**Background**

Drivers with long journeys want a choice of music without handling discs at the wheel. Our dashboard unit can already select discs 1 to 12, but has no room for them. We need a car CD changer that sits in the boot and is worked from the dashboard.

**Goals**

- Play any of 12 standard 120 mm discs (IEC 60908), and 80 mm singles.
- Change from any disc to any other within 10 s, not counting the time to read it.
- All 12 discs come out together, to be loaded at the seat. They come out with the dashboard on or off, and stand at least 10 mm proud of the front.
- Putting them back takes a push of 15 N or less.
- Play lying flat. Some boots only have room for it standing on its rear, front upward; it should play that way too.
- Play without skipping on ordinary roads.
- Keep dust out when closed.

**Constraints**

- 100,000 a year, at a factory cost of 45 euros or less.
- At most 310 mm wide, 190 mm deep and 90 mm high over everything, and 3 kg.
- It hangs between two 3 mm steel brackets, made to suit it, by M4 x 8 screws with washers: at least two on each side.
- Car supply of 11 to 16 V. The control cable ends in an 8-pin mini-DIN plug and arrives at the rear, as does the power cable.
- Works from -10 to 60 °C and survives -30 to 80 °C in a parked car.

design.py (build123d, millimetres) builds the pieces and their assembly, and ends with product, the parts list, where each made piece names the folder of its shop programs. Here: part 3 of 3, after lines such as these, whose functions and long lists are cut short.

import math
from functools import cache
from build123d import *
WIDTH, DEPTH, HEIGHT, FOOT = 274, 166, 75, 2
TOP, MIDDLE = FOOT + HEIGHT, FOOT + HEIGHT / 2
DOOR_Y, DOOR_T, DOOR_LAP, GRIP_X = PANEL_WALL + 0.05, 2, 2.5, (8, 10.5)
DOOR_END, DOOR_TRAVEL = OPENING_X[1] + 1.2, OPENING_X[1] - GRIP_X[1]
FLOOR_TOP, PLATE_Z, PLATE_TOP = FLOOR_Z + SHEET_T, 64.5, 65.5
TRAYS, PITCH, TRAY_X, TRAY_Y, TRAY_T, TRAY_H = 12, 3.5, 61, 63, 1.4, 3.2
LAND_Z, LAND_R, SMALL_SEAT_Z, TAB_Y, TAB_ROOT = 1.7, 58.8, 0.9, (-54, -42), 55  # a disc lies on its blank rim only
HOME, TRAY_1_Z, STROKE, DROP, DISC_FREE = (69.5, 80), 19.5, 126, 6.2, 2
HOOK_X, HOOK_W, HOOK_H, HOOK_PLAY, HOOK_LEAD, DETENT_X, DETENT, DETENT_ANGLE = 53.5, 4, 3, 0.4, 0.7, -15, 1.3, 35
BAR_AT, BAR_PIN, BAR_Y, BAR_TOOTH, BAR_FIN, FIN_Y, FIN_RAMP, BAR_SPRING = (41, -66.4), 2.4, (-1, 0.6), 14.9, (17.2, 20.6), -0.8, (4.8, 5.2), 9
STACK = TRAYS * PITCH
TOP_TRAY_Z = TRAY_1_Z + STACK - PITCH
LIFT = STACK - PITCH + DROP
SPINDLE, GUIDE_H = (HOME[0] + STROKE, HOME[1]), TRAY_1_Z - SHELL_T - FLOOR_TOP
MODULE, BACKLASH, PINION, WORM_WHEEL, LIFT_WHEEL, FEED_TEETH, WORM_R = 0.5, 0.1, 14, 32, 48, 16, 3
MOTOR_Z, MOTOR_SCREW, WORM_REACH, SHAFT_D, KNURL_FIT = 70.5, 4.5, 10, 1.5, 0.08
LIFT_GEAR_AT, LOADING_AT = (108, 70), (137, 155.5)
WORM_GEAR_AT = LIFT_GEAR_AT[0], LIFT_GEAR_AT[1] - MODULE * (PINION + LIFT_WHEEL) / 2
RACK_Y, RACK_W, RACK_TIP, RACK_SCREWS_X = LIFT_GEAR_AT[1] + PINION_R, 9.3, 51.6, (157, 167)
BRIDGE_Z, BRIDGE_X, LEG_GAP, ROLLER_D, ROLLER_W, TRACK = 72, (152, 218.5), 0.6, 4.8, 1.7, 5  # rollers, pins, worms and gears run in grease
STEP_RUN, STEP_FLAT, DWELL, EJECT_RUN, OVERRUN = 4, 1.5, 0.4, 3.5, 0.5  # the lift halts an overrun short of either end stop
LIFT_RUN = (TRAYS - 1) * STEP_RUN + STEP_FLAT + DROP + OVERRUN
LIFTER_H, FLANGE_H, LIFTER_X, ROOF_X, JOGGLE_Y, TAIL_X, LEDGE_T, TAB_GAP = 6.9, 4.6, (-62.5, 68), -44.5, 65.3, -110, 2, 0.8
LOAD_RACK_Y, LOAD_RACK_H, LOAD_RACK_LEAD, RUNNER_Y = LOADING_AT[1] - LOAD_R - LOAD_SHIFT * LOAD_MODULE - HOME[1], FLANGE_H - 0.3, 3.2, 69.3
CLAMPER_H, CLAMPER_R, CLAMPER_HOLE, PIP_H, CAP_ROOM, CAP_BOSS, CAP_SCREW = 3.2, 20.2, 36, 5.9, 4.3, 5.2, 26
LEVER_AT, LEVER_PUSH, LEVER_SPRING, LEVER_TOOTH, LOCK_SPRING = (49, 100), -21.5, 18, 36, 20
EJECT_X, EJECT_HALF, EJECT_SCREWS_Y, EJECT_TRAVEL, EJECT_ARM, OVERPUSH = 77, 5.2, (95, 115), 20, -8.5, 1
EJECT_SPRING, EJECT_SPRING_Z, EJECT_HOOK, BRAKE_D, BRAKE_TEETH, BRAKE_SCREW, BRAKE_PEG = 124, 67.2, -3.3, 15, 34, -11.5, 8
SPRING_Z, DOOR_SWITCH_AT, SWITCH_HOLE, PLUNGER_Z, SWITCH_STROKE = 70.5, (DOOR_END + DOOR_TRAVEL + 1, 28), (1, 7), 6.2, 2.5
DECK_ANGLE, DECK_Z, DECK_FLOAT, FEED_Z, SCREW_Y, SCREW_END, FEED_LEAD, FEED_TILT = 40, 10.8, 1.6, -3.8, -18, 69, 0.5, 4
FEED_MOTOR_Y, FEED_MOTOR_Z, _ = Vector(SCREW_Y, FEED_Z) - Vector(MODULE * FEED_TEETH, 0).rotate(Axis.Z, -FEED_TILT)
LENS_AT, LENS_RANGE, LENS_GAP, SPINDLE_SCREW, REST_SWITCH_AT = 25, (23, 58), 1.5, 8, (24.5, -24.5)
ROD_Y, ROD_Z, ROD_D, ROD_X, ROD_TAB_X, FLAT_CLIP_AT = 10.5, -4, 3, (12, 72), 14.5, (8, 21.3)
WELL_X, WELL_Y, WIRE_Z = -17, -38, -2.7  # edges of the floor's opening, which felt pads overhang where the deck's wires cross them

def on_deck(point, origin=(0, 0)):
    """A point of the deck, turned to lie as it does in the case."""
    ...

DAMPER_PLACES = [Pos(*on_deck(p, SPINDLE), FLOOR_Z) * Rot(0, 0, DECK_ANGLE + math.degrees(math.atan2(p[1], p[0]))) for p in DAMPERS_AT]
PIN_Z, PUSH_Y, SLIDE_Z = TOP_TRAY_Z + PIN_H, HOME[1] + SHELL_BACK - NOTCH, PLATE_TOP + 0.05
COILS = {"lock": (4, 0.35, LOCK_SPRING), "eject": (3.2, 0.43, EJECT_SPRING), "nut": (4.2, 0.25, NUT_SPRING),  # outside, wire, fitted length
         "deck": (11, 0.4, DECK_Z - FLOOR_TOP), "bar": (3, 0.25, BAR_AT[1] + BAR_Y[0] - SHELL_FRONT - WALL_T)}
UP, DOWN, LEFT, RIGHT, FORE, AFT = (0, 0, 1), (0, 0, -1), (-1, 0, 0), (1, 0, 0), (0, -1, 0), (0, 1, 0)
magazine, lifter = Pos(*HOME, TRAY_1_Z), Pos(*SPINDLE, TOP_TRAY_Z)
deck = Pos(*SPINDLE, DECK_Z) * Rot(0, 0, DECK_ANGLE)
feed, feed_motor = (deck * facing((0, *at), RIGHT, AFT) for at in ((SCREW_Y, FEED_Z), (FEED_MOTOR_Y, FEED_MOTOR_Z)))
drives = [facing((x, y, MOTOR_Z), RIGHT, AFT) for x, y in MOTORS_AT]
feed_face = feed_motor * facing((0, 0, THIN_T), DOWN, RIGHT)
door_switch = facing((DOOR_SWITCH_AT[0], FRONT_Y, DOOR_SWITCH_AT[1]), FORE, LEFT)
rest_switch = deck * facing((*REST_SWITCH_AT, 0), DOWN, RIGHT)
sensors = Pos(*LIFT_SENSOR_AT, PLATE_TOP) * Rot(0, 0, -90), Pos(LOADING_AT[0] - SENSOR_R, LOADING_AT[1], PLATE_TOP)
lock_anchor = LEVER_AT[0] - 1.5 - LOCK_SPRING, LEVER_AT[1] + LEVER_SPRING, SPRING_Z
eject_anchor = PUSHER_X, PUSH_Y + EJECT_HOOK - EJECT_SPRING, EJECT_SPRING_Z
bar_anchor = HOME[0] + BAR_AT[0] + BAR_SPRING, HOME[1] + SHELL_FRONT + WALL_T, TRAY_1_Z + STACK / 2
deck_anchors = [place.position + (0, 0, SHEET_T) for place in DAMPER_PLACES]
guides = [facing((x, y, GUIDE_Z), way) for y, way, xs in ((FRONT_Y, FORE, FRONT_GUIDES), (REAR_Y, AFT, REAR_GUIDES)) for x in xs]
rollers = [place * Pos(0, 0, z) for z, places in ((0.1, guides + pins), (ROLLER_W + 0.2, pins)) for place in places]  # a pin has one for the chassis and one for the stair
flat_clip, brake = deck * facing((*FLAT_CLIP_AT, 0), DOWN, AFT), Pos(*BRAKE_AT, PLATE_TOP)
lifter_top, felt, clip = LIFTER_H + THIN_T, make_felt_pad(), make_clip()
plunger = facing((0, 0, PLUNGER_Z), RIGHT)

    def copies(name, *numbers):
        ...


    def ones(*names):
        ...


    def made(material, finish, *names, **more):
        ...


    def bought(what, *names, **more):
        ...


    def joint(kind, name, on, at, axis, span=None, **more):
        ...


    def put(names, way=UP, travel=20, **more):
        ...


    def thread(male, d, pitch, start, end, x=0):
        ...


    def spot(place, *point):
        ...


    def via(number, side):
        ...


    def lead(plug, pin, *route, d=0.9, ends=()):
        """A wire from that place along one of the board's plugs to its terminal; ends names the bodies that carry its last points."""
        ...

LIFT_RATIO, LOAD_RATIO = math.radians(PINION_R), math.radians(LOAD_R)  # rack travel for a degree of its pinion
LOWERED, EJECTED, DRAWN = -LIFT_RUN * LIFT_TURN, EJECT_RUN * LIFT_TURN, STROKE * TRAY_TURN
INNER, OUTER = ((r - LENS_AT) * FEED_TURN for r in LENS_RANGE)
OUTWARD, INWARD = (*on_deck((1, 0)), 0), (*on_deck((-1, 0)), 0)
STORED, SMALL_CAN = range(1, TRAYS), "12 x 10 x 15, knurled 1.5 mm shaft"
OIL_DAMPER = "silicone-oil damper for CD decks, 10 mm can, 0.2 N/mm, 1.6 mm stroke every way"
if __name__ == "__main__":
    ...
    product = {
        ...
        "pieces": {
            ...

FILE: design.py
            **made("FR4", "green", "Main board"),
            **bought("ISO7045 M2.5x3", "Side screw", "Bottom screw"),  # all machine and shoulder screws carry a locking patch, listed as no join
            **bought("ISO7045 M2.5x5", "Board screw"),
            **bought("ISO7045 M2x3", "Plate screw", "Sensor screw", "Switch screw", "Thrust screw", "Damper screw"),
            **bought("ISO7045 M2x6", "Cap screw"),
            **bought("ISO7045 M1.6x3", "Motor screw", "Deck screw"),
            **bought("TAPPING 2.2x4.5", "Spring screw"),
            **bought("TAPPING 2.2x6.5", "Floor screw", "Rack screw", "Lifter screw"),
            **bought("STANDOFF M2.5x4", "Standoff"),
            **bought("CLINCH M4", "Bracket nut"),
            **bought("ISO7089 M4", "Yoke"),
            **bought("ISO7089 M3", "Thrust washer"),
            **bought("ring magnet 8 x 3 x 3, N35H for 120 C", "Magnet", finish="chrome", material="steel"),
            **bought("hardened and ground stainless shaft 3 x 60", "Guide rod", finish="stainless steel", material="stainless steel 420"),
            **bought(OIL_DAMPER, "Damper", finish="black plastic", material="PP", grams=1),
            **bought(OIL_DAMPER, "Damper stem", finish="black plastic", material="PA6", threads=[thread(False, 1.6, 0.35, 0, -3)]),
            **bought("one-way rotary oil damper 30 N mm at 20 rpm, 15 mm body, gear 34 teeth module 0.5", "Rotary damper", "Rotary damper gear", finish="black plastic", material="acetal (POM)"),
            **bought("self-adhesive flat cable clip 11 x 8", "Flat cable clip", finish="white plastic", material="PA6"),
            **bought("self-adhesive cable clip 8 x 8", "Cable clip", finish="white plastic", material="PA6"),
            **{name + part: {"bought": f"DC motor, suppressed by a built-in ring varistor and 4.7 nF from each brush to the can, {what}", "finish": "steel", "material": "steel", **more}
               for name, what, grams, pitch in (("Lift motor", f"{SMALL_CAN}, 8 V 0.3 A, 12 ohm", 6, MOTOR_SCREW), ("Tray motor", f"{SMALL_CAN}, 8 V 0.2 A, 20 ohm", 6, MOTOR_SCREW),
                                                ("Feed motor", f"{SMALL_CAN}, 8 V 0.1 A, 20 ohm", 6, MOTOR_SCREW), ("Spindle motor", "24 x 8 CD spindle, 5 V 0.1 A", 15, SPINDLE_SCREW))
               for part, more in (("", {"grams": grams, "threads": [thread(False, 1.6, 0.35, 0, -3, x) for x in (-pitch, pitch)]}), (" shaft", {}))},
            **bought("CD optical pickup, 780 nm, laser class 1", "Pickup", finish="dark grey plastic", material="PPS-GF40", grams=10),
            **bought("slotted photo-interrupter, 4 mm gap", "Sensor", finish="black plastic", material="PC", grams=1),
            **bought("detector switch 30 V 0.1 A, 0.35 N, 2.5 mm stroke", "Door switch", "Door switch plunger", "Rest switch", "Rest switch plunger", finish="black plastic", material="PA6"),
            **bought("compact disc 120 mm", "Disc", finish="chrome", material="PC", grams=16),  # the user's discs, listed as pieces since one lifts the clamper
        },
        "bodies": {
            "frame": ones("Chassis"),
            "door": ones("Door", "Window") + copies("Felt pad", 1, 2),
            "door switch": ones("Door switch plunger"),
            # trays 1 to 11 click into the comb
            "magazine": ones("Magazine base", "Magazine top", "Magazine front", "Magazine back", "Tray spring", "Bar spring") + copies("Spring screw", 1, 2) + copies("Tray", *STORED) + copies("Disc", *STORED),
            "lock bar": ones("Lock bar"),
            "lock lever": ones("Lock lever"),
            "rotary damper": ones("Rotary damper gear"),
            "eject slider": ones("Eject slider"),
            "lift motor": ones("Lift motor shaft", "Worm"),
            "worm gear": ones("Worm gear"),
            "lift gear": ones("Lift gear"),
            "cam slider": ones("Cam slider", "Lift rack") + copies("Rack screw", 1, 2),
            **{f"roller {n}": copies("Roller", n) for n in range(1, len(rollers) + 1)},
            "lifter": ones("Lifter", "Front guide", "Rear guide", "Clamper cap", "Clamper spring") + copies("Lifter pin", 1, 2, 3, 4)
            + copies("Lifter screw", 1, 2, 3, 4, 5) + copies("Cap screw", 1, 2),
            "clamper": ones("Clamper", "Magnet"),
            "tray motor": ["Tray motor shaft-1", "Worm-2"],
            "loading pinion": ones("Loading pinion", "Loading gear"),
            "loading rack": ones("Loading rack"),
            "tray": copies("Tray", TRAYS),
            "disc": copies("Disc", TRAYS),
            "deck": ones("Deck plate", "Spindle motor", "Feed motor", "Thrust spring", "Thrust screw", "Rest switch", "Flat cable clip") + copies("Switch screw", 2)
            + copies("Motor screw", 5, 6, 7, 8) + copies("Guide rod", 1, 2) + copies("Damper stem", 1, 2, 3) + copies("Deck screw", 1, 2, 3),
            "spindle": ones("Spindle motor shaft", "Turntable", "Yoke"),
            "feed motor": ones("Feed motor shaft", "Feed pinion"),
            "lead screw": ones("Lead screw", "Feed gear"),
            "pickup": ones("Pickup", "Nut spring") + copies("Feed nut", 1, 2),
            "rest switch": ones("Rest switch plunger"),
        },
        "joins": [
            ["Front panel-1", "Chassis-1", "snap"], ["Window-1", "Door-1", "weld"],  # all welds are ultrasonic, each on its ridge
            *[[name, "Door-1", "glue"] for name in copies("Felt pad", 1, 2)],
            *[[name, "Top plate-1", "glue"] for name in ones("Edge pad") + copies("Cable clip", 1, 2, 3)],
            *[[name, "Chassis-1", "glue"] for name in copies("Edge pad", 2, 3) + copies("Cable clip", 4, 5, 6, 7)],
            *[[name, "Front panel-1", "weld"] for name in copies("Door rail", 1, 2)],
            *[[name, "Front panel-1", "glue"] for name in copies("Spacer", 1, 2)],
            *[[name, "Top cover-1", "glue"] for name in copies("Corner seal", 1, 2)],
            *[[name, "Bottom cover-1", "glue"] for name in copies("Corner seal", 3, 4)],
            *[[name, "Chassis-1", "press"] for name in copies("Standoff", 1, 2, 3, 4, 5) + copies("Bracket nut", *range(1, 7))],
            *[[wall, plate, "weld"] for wall in ones("Magazine front", "Magazine back") for plate in ones("Magazine base", "Magazine top")],
            *[[f"Disc-{n}", f"Tray-{n}", "rests"] for n in STORED],
            ["Worm-1", "Lift motor shaft-1", "press"], ["Worm-2", "Tray motor shaft-1", "press"], ["Loading gear-1", "Loading pinion-1", "press"],
            ["Feed pinion-1", "Feed motor shaft-1", "press"], ["Feed gear-1", "Lead screw-1", "press"],
            *[[name, "Deck plate-1", "glue"] for name in copies("Guide rod", 1, 2) + ones("Flat cable clip")],
            ["Turntable-1", "Spindle motor shaft-1", "glue"], ["Yoke-1", "Turntable-1", "glue"], ["Magnet-1", "Clamper-1", "glue"],
        ],
        "joints": [
            joint("slide", "door", "frame", (WIDTH / 4, DOOR_Y, MIDDLE), RIGHT, [0, DOOR_TRAVEL], holds_by=["Felt pad-1", "Door rail-1"]),
            joint("slide", "door switch", "frame", (door_switch * plunger).position, RIGHT, [0, SWITCH_STROKE]),
            # the eject spring drives the first 20 mm of this slide and the hand the rest
            joint("slide", "magazine", "frame", (*HOME, TRAY_1_Z), FORE, [0, 160], comes_out=True, holds_by=["Lock lever-1", "Magazine top-1"],
                  after={"door": DOOR_TRAVEL, "lift motor": EJECTED}),
            joint("hinge", "lock bar", "magazine", spot(magazine, *BAR_AT, STACK / 2), UP, [0, 11.1]),
            joint("hinge", "rotary damper", "frame", spot(brake, 0, 0, 2.5), UP),
            joint("hinge", "lock lever", "frame", (*LEVER_AT, PLATE_TOP + 1), DOWN, [0, 7.4]),
            joint("slide", "eject slider", "frame", (EJECT_X, EJECT_SCREWS_Y[1], PLATE_TOP + 1), FORE, [-OVERPUSH - 0.6, EJECT_TRAVEL]),
            # with the tray at home the lift also runs, between the twelve trays and up to eject
            joint("hinge", "lift motor", "frame", drives[0].position, RIGHT, [LOWERED, EJECTED], after={"tray motor": DRAWN}),
            joint("hinge", "worm gear", "frame", (*WORM_GEAR_AT, MOTOR_Z), UP),
            joint("hinge", "lift gear", "frame", (*LIFT_GEAR_AT, MOTOR_Z), UP),
            joint("slide", "cam slider", "frame", (SPINDLE[0], RACK_Y, BRIDGE_Z), LEFT, [-LIFT_RUN, EJECT_RUN]),
            joint("slide", "lifter", "frame", (*SPINDLE, PIN_Z), UP, [-LIFT, 0]),
            *[joint("hinge", f"roller {n}", "frame" if n <= len(guides) else "lifter", spot(place, 0, 0, ROLLER_W / 2), AFT) for n, place in enumerate(rollers, 1)],
            joint("slide", "clamper", "lifter", (*SPINDLE, TOP_TRAY_Z + LIFTER_H), UP, [0, CAP_ROOM - 1]),  # clamped, it turns with the spindle, as the disc does
            joint("hinge", "tray motor", "frame", drives[1].position, RIGHT, [DRAWN, 0]),
            joint("hinge", "loading pinion", "frame", (*LOADING_AT, PLATE_Z), UP),
            joint("slide", "loading rack", "lifter", (LOADING_AT[0], HOME[1] + RUNNER_Y, TOP_TRAY_Z + 1), RIGHT, [0, STROKE]),
            # the hook only moves the tray sideways; it lies on the magazine's or the lifter's ledges
            joint("slide", "tray", "loading rack", (HOME[0] + HOOK_X, HOME[1] + TRAY_Y - 2, TOP_TRAY_Z + 1), FORE, [0, 160], comes_out=True),
            joint("slide", "disc", "tray", (*HOME, TOP_TRAY_Z + LAND_Z), UP, [0, DISC_FREE + DECK_FLOAT], lifts_off=True),
            # the deck floats as far sideways as it does up and down
            joint("slide", "deck", "frame", DAMPER_PLACES[0].position, UP, [-DECK_FLOAT, DECK_FLOAT], after={"tray motor": DRAWN, "lift motor": LOWERED}),
            joint("hinge", "spindle", "deck", (*SPINDLE, DECK_Z), UP),
            joint("hinge", "feed motor", "deck", feed_motor.position, OUTWARD, [INNER, OUTER]),
            joint("hinge", "lead screw", "deck", feed.position, OUTWARD),
            joint("slide", "pickup", "deck", spot(deck, LENS_AT, -ROD_Y, ROD_Z), OUTWARD, [r - LENS_AT for r in LENS_RANGE]),
            joint("slide", "rest switch", "deck", (rest_switch * plunger).position, INWARD, [0, SWITCH_STROKE]),
        ],
        "couples": [
            {"follows": "worm gear", "drive": "lift motor", "ratio": -1 / WORM_WHEEL, "between": ["Worm gear-1", "Worm-1"]},
            {"follows": "lift gear", "drive": "worm gear", "ratio": -PINION / LIFT_WHEEL, "between": ["Lift gear-1", "Worm gear-1"]},
            {"follows": "cam slider", "drive": "lift gear", "ratio": LIFT_RATIO, "between": ["Lift rack-1", "Lift gear-1"]},
            {"follows": "loading pinion", "drive": "tray motor", "ratio": -1 / WORM_WHEEL, "between": ["Loading gear-1", "Worm-2"]},
            {"follows": "loading rack", "drive": "loading pinion", "ratio": LOAD_RATIO, "between": ["Loading rack-1", "Loading pinion-1"]},
            {"follows": "lead screw", "drive": "feed motor", "ratio": -1, "between": ["Feed gear-1", "Feed pinion-1"]},
            *[{"follows": "pickup", "drive": "lead screw", "ratio": -FEED_LEAD / 360, "between": [nut, "Lead screw-1"]} for nut in copies("Feed nut", 1, 2)],
            {"follows": "rotary damper", "drive": "eject slider", "ratio": math.degrees(2 / MODULE / BRAKE_TEETH), "between": ["Rotary damper gear-1", "Eject slider-1"]},
            {"follows": "tray", "drive": "magazine", "ratio": 1, "between": [f"Tray-{TRAYS}", "Magazine back-1"]},  # no teeth: the wall carries it out
        ],
        "followers": [
            {"joint": "lifter", "between": ["Roller-8", "Cam slider-1"], "toward": -1},  # all four pins ride stairs, three in closed slots
            {"joint": "disc", "between": [f"Disc-{TRAYS}", "Turntable-1"], "toward": -1},
            {"joint": "clamper", "between": ["Clamper-1", f"Disc-{TRAYS}"], "toward": -1},  # pressed down by its magnet and spring, on a ring all round
            {"joint": "lock bar", "between": ["Lock bar-1", "Front guide-1"], "toward": 1},
            {"joint": "lock lever", "between": ["Lock lever-1", "Lift rack-1"], "toward": -1},
            {"joint": "eject slider", "between": ["Eject slider-1", "Magazine top-1"], "toward": 1},
            {"joint": "door switch", "between": ["Door switch plunger-1", "Door-1"], "toward": -1},
            {"joint": "rest switch", "between": ["Rest switch plunger-1", "Pickup-1"], "toward": -1},
        ],
        "stops": [
            {"joint": "door", "at": 0, "between": ["Door-1", "Front panel-1"]},
            {"joint": "door", "at": DOOR_TRAVEL, "between": ["Door-1", "Front panel-1"]},
            {"joint": "cam slider", "at": EJECT_RUN, "between": ["Cam slider-1", "Roller-1"]},
            {"joint": "cam slider", "at": -LIFT_RUN, "between": ["Cam slider-1", "Roller-1"]},
            {"joint": "loading rack", "at": STROKE, "between": ["Loading rack-1", "Rear guide-1"]},
            {"joint": "eject slider", "at": EJECT_TRAVEL, "between": ["Eject slider-1", "Pivot screw-3"]},
        ],
        "bends": [["Tray spring-1", f"Tray-{TRAYS}"], ["Clamper spring-1", "Clamper-1"]],
        "springs": [
            {"copy": "Lock spring-1", "from": ["frame", lock_anchor], "to": ["lock lever", Vector(lock_anchor) + (LOCK_SPRING, 0, 0)]},
            {"copy": "Eject spring-1", "from": ["frame", eject_anchor], "to": ["eject slider", Vector(eject_anchor) + (0, EJECT_SPRING, 0)]},
            {"copy": "Bar spring-1", "from": ["magazine", bar_anchor], "to": ["lock bar", Vector(bar_anchor) + (0, COILS["bar"][2], 0)]},
            {"copy": "Clamper spring-1", "from": ["lifter", spot(lifter, 0, CAP_SCREW - 3, lifter_top + CAP_BOSS)], "to": ["clamper", spot(lifter, 0, 0, CLAMPER_H + PIP_H)]},
            *[{"copy": f"Deck spring-{n}", "from": ["frame", at], "to": ["deck", at + (0, 0, COILS["deck"][2])]} for n, at in enumerate(deck_anchors, 1)],
        ],

        "cables": [
            *[wire for s in (-1, 1) for wire in (
                lead("top", 2.5 + s * 0.6, (102 + s * 0.5, 136, PLATE_TOP + 2), (102 + s * 0.5, 115, PLATE_TOP + 2), *via(2, s * 0.5), *via(3, s * 0.5), (84, 53 + s, MOTOR_Z - 1),
                     spot(drives[0], s * 3.5, 0, -21), spot(drives[0], s * 3.5, 0, -16.3)),
                lead("top", 5 + s * 0.6, spot(drives[1], s * 3.5, 0, -22), spot(drives[1], s * 3.5, 0, -16.3)),
                lead("deck", -2.5 + s * 0.6, *via(4, s * 0.5 - 2), spot(deck, -27, 14 + s * 0.6, WIRE_Z), spot(deck, -19.5, 9 + s * 0.6, WIRE_Z),
                     spot(deck, -15, 6.3 + s * 0.7, WIRE_Z), spot(deck, -13.5, s * 2, -6.7), ends=["deck"] * 2),
                *[lead("deck", 1.25 + k * 1.25 + s * 0.6, *via(4, 1 + k + s * 0.5), (157 + k + s * 0.5, 95, FLOOR_TOP + 2), (159 + k + s * 0.5, 48, FLOOR_TOP + 2),
                       *via(5, k + s * 0.5), spot(deck, -8, -44 - k + s * 0.5, WIRE_Z), spot(deck, x - 5, WELL_Y - 4.5 - k + s * 0.5, WIRE_Z),
                       spot(deck, x - s * 0.6, WELL_Y + 1.5, WIRE_Z), *tail, ends=["deck"] * 3)
                  for k, x, tail in ((-1, 16, [spot(deck, 18.4, FEED_MOTOR_Y + s * 3.5 - 2, s - 5), spot(feed_face, s * 3.5, 0, -16.3)]),
                                     (1, 21, [spot(rest_switch, -s * 1.5 - 2.5, 7, 4.3), spot(rest_switch, -s * 1.5 - 2.5, 3, 4.5)]))],
                lead("door", s * 0.6, *via(6, s * 0.5), *via(7, s * 0.5), (266, 17, 8 + s * 0.5), (268.8, 13, 8 + s * 0.5), (268.8, 8, 10 + s * 0.5),
                     spot(door_switch, -3, 8, 3.2 + s * 0.7), spot(door_switch, -3, 3, 3.2 + s * 0.7)))],
            lead("top", -4.4, (104.5, 136, PLATE_TOP + 2), (104.5, 115, PLATE_TOP + 2), *via(2, -2), (103, 93, PLATE_TOP + 3), (116, 104, MOTOR_Z), spot(sensors[0], -17, 0, 6), spot(sensors[0], -8, 0, 6), d=1.6),
            lead("top", -0.6, spot(sensors[1], -17, 0, 6), spot(sensors[1], -8, 0, 6), d=1.6),
            # the flat cable is 8.5 wide; from its clip it rolls in a loop along the lane beside the pickup, back to the pickup's inner end
            lead("pickup", 0, (160, 86, FLOOR_TOP + 3), *[spot(deck, x, FLAT_CLIP_AT[1], z) for x, z in ((2, -1.6), (14, -1.6), (38, -1.2), (41, -4.2), (36, -7.2), (LENS_AT - 3, -7.2))],
                 spot(deck, LENS_AT - 7, 17, -7.2), d=1, ends=["deck"] * 3 + ["pickup"] * 4),
        ],
        # the loads are the clamp magnet, the tray's detent and the flat cable; the ratings are stall torques, the lift's at its driver's limit of 0.5 A
        "spec": {"size": [WIDTH, None, HEIGHT], "grams": 2400, "volts": 14.4, "watts": 12, "mates": [["Bracket nut-1", "M4"]],
                 "work": [{"drive": "lift motor", "by": "motor", "out": "lifter", "travel": LIFT, "newtons": 2.5, "rated": 1.95},
                          {"drive": "tray motor", "by": "motor", "out": "loading rack", "travel": STROKE, "newtons": 2.5, "rated": 1.8},
                          {"drive": "feed motor", "by": "motor", "out": "pickup", "travel": LENS_RANGE[1] - LENS_RANGE[0], "newtons": 0.3, "rated": 1.5}]},
        "order": [
            put(ones("Chassis")),
            put(copies("Standoff", 1, 2, 3, 4, 5), DOWN),
            put(copies("Bracket nut", 1, 2, 3), LEFT),
            put(copies("Bracket nut", 4, 5, 6), RIGHT),
            put(copies("Edge pad", 2, 3) + copies("Cable clip", 4, 5, 6, 7)),
            put(ones("Main board"), UP, 70),
            put(copies("Board screw", 1, 2, 3, 4, 5)),
            put(copies("Magazine guide", 1, 2), path=[[2, 0, 0], [2, 0, 70]]),
            put(copies("Floor screw", 1, 2, 3, 4), DOWN),
            *[put([f"Damper-{n}", f"Damper stem-{n}"], DOWN) for n in (1, 2, 3)],
            put(copies("Damper screw", 2, 3, 4), DOWN),
            put(copies("Deck spring", 1, 2, 3)),
            {"group": "deck", "steps": [
                put(ones("Deck plate")),
                put(ones("Spindle motor", "Spindle motor shaft"), DOWN),
                put(copies("Motor screw", 5, 6)),
                put(ones("Turntable")),
                put(ones("Yoke")),
                put(ones("Feed motor", "Feed motor shaft")),
                put(copies("Motor screw", 7, 8), INWARD),
                put(ones("Feed pinion"), INWARD),
                put(ones("Rest switch", "Rest switch plunger"), DOWN),
                put(["Switch screw-2"], DOWN),
                put(ones("Pickup", "Flat cable clip"), DOWN),
                put(copies("Guide rod", 1, 2), OUTWARD, 65),
                put(copies("Feed nut", 1, 2), DOWN),
                put(ones("Nut spring"), DOWN),
                put(ones("Lead screw"), INWARD, 80),
                {"put": ones("Feed gear"), "path": [[*on_deck((-5.2, 0)), 0], [*on_deck((-5.2, 0)), -12]]},
                put(ones("Thrust spring"), DOWN),
                put(ones("Thrust screw"), DOWN)]},
            put(["@deck"], UP, 75),
            put(copies("Deck screw", 1, 2, 3)),
            {"group": "lifter", "steps": [
                put(ones("Rear guide")),
                put(ones("Loading rack")),
                put(ones("Lifter")),
                put(ones("Front guide"), DOWN),
                put(copies("Lifter screw", 1, 2, 3, 4, 5)),
                put(ones("Clamper")),
                put(ones("Magnet")),
                put(ones("Clamper cap")),
                put(ones("Clamper spring")),
                put(copies("Cap screw", 1, 2))]},
            put(["@lifter"]),
            put(ones("Loading pinion"), UP, 70),
            {"group": "top plate", "steps": [
                put(ones("Top plate")),
                put(ones("Edge pad") + copies("Cable clip", 1, 2, 3)),
                put(ones("Lift motor", "Lift motor shaft", "Tray motor", "Tray motor shaft"), LEFT, 14),
                put(copies("Motor screw", 1, 2, 3, 4), RIGHT),
                put(copies("Worm", 1, 2), RIGHT),
                put(ones("Thrust washer")),
                put(ones("Lift gear")),
                put(ones("Worm gear")),
                put(copies("Axle screw", 1, 2)),
                put(ones("Eject slider")),
                put(copies("Pivot screw", 2, 3)),
                put(ones("Rotary damper", "Rotary damper gear")),
                put(ones("Damper screw", "Eject spring"))]},
            put(["@top plate"]),
            put(copies("Plate screw", 1, 2), LEFT),
            put(["Plate screw-3"], FORE),
            put(["Plate screw-4"], AFT),
            {"group": "cam slider", "steps": [put(ones("Cam slider")), put(ones("Lift rack"), DOWN), put(copies("Rack screw", 1, 2))]},
            {"put": ["@cam slider"], "path": [[0, 0, 10], [7, 0, 10], [7, 0, 70]]},
            put(ones("Loading gear")),
            put(["Axle screw-3"]),
            put(copies("Roller", 1, 4, 5), FORE),
            put(copies("Roller", 8, 9), FORE),
            put(["Guide screw-1", "Lifter pin-1", "Lifter pin-2"], FORE),
            put(copies("Roller", 2, 3, 6, 7), AFT),
            put(copies("Roller", 10, 11), AFT),
            put(["Guide screw-2", "Guide screw-3", "Lifter pin-3", "Lifter pin-4"], AFT),
            put(["Sensor-1"], AFT, 10),
            put(["Sensor-2"], LEFT, 8),
            put(copies("Sensor screw", 1, 2)),
            put(ones("Door switch", "Door switch plunger"), FORE),
            put(["Switch screw-1"], FORE),
            {"group": "magazine", "steps": [
                put(ones("Magazine front")),
                put(ones("Tray spring"), AFT),
                put(copies("Spring screw", 1, 2), AFT),
                put(ones("Bar spring"), AFT),
                put(ones("Lock bar"), AFT),
                put(ones("Magazine base"), DOWN, 25),
                put(ones("Magazine back"), UP, 45),
                put(ones("Magazine top"), UP, 25),
                *[step for n in range(1, TRAYS + 1) for step in (
                    {"group": f"tray {n}", "steps": [put(copies("Tray", n), RIGHT), put(copies("Disc", n))]}, put([f"@tray {n}"], RIGHT, 125))]]},
            put(["@magazine"], FORE, 150),  # in use it goes in last, through the door, and its ramp swings the lock lever aside
            put(ones("Lock lever")),
            put(ones("Pivot screw", "Lock spring")),
            {"group": "front", "steps": [
                put(ones("Front panel")),
                {"group": "door", "steps": [put(ones("Door")), put(ones("Window"), AFT), put(copies("Felt pad", 1, 2), AFT)]},
                put(["@door"], AFT, 40),
                put(copies("Door rail", 1, 2), AFT, 35),
                put(copies("Spacer", 1, 2), DOWN)]},
            put(["@front"], FORE, 40),
            {"group": "bottom cover", "steps": [put(ones("Bottom cover")), put(copies("Corner seal", 3, 4))]},
            put(["@bottom cover"], DOWN),
            put(copies("Bottom screw", 1, 2, 3), DOWN),
            {"group": "top cover", "steps": [put(ones("Top cover")), put(copies("Corner seal", 1, 2), DOWN)]},
            put(["@top cover"], UP, 75),
            put(copies("Side screw", 1, 2), LEFT),
            put(copies("Side screw", 3, 4), RIGHT),
        ],
        "show": [
            {"move": {"tray motor": DRAWN}, "seconds": 0.6},
            {"move": {"lift motor": LOWERED, "feed motor": INNER}, "seconds": 0.6},
            {"move": {"spindle": 1080, "feed motor": OUTER}, "seconds": 0.9, "steady": True},
            {"move": {"lift motor": 0, "feed motor": 0}, "seconds": 0.6},
            {"move": {"tray motor": 0}, "seconds": 0.6},
            {"move": {"door": DOOR_TRAVEL}, "seconds": 1.2},
            {"move": {"lift motor": EJECTED}, "seconds": 0.2},
            {"move": {"magazine": 90}, "seconds": 1.5},
        ],
    }
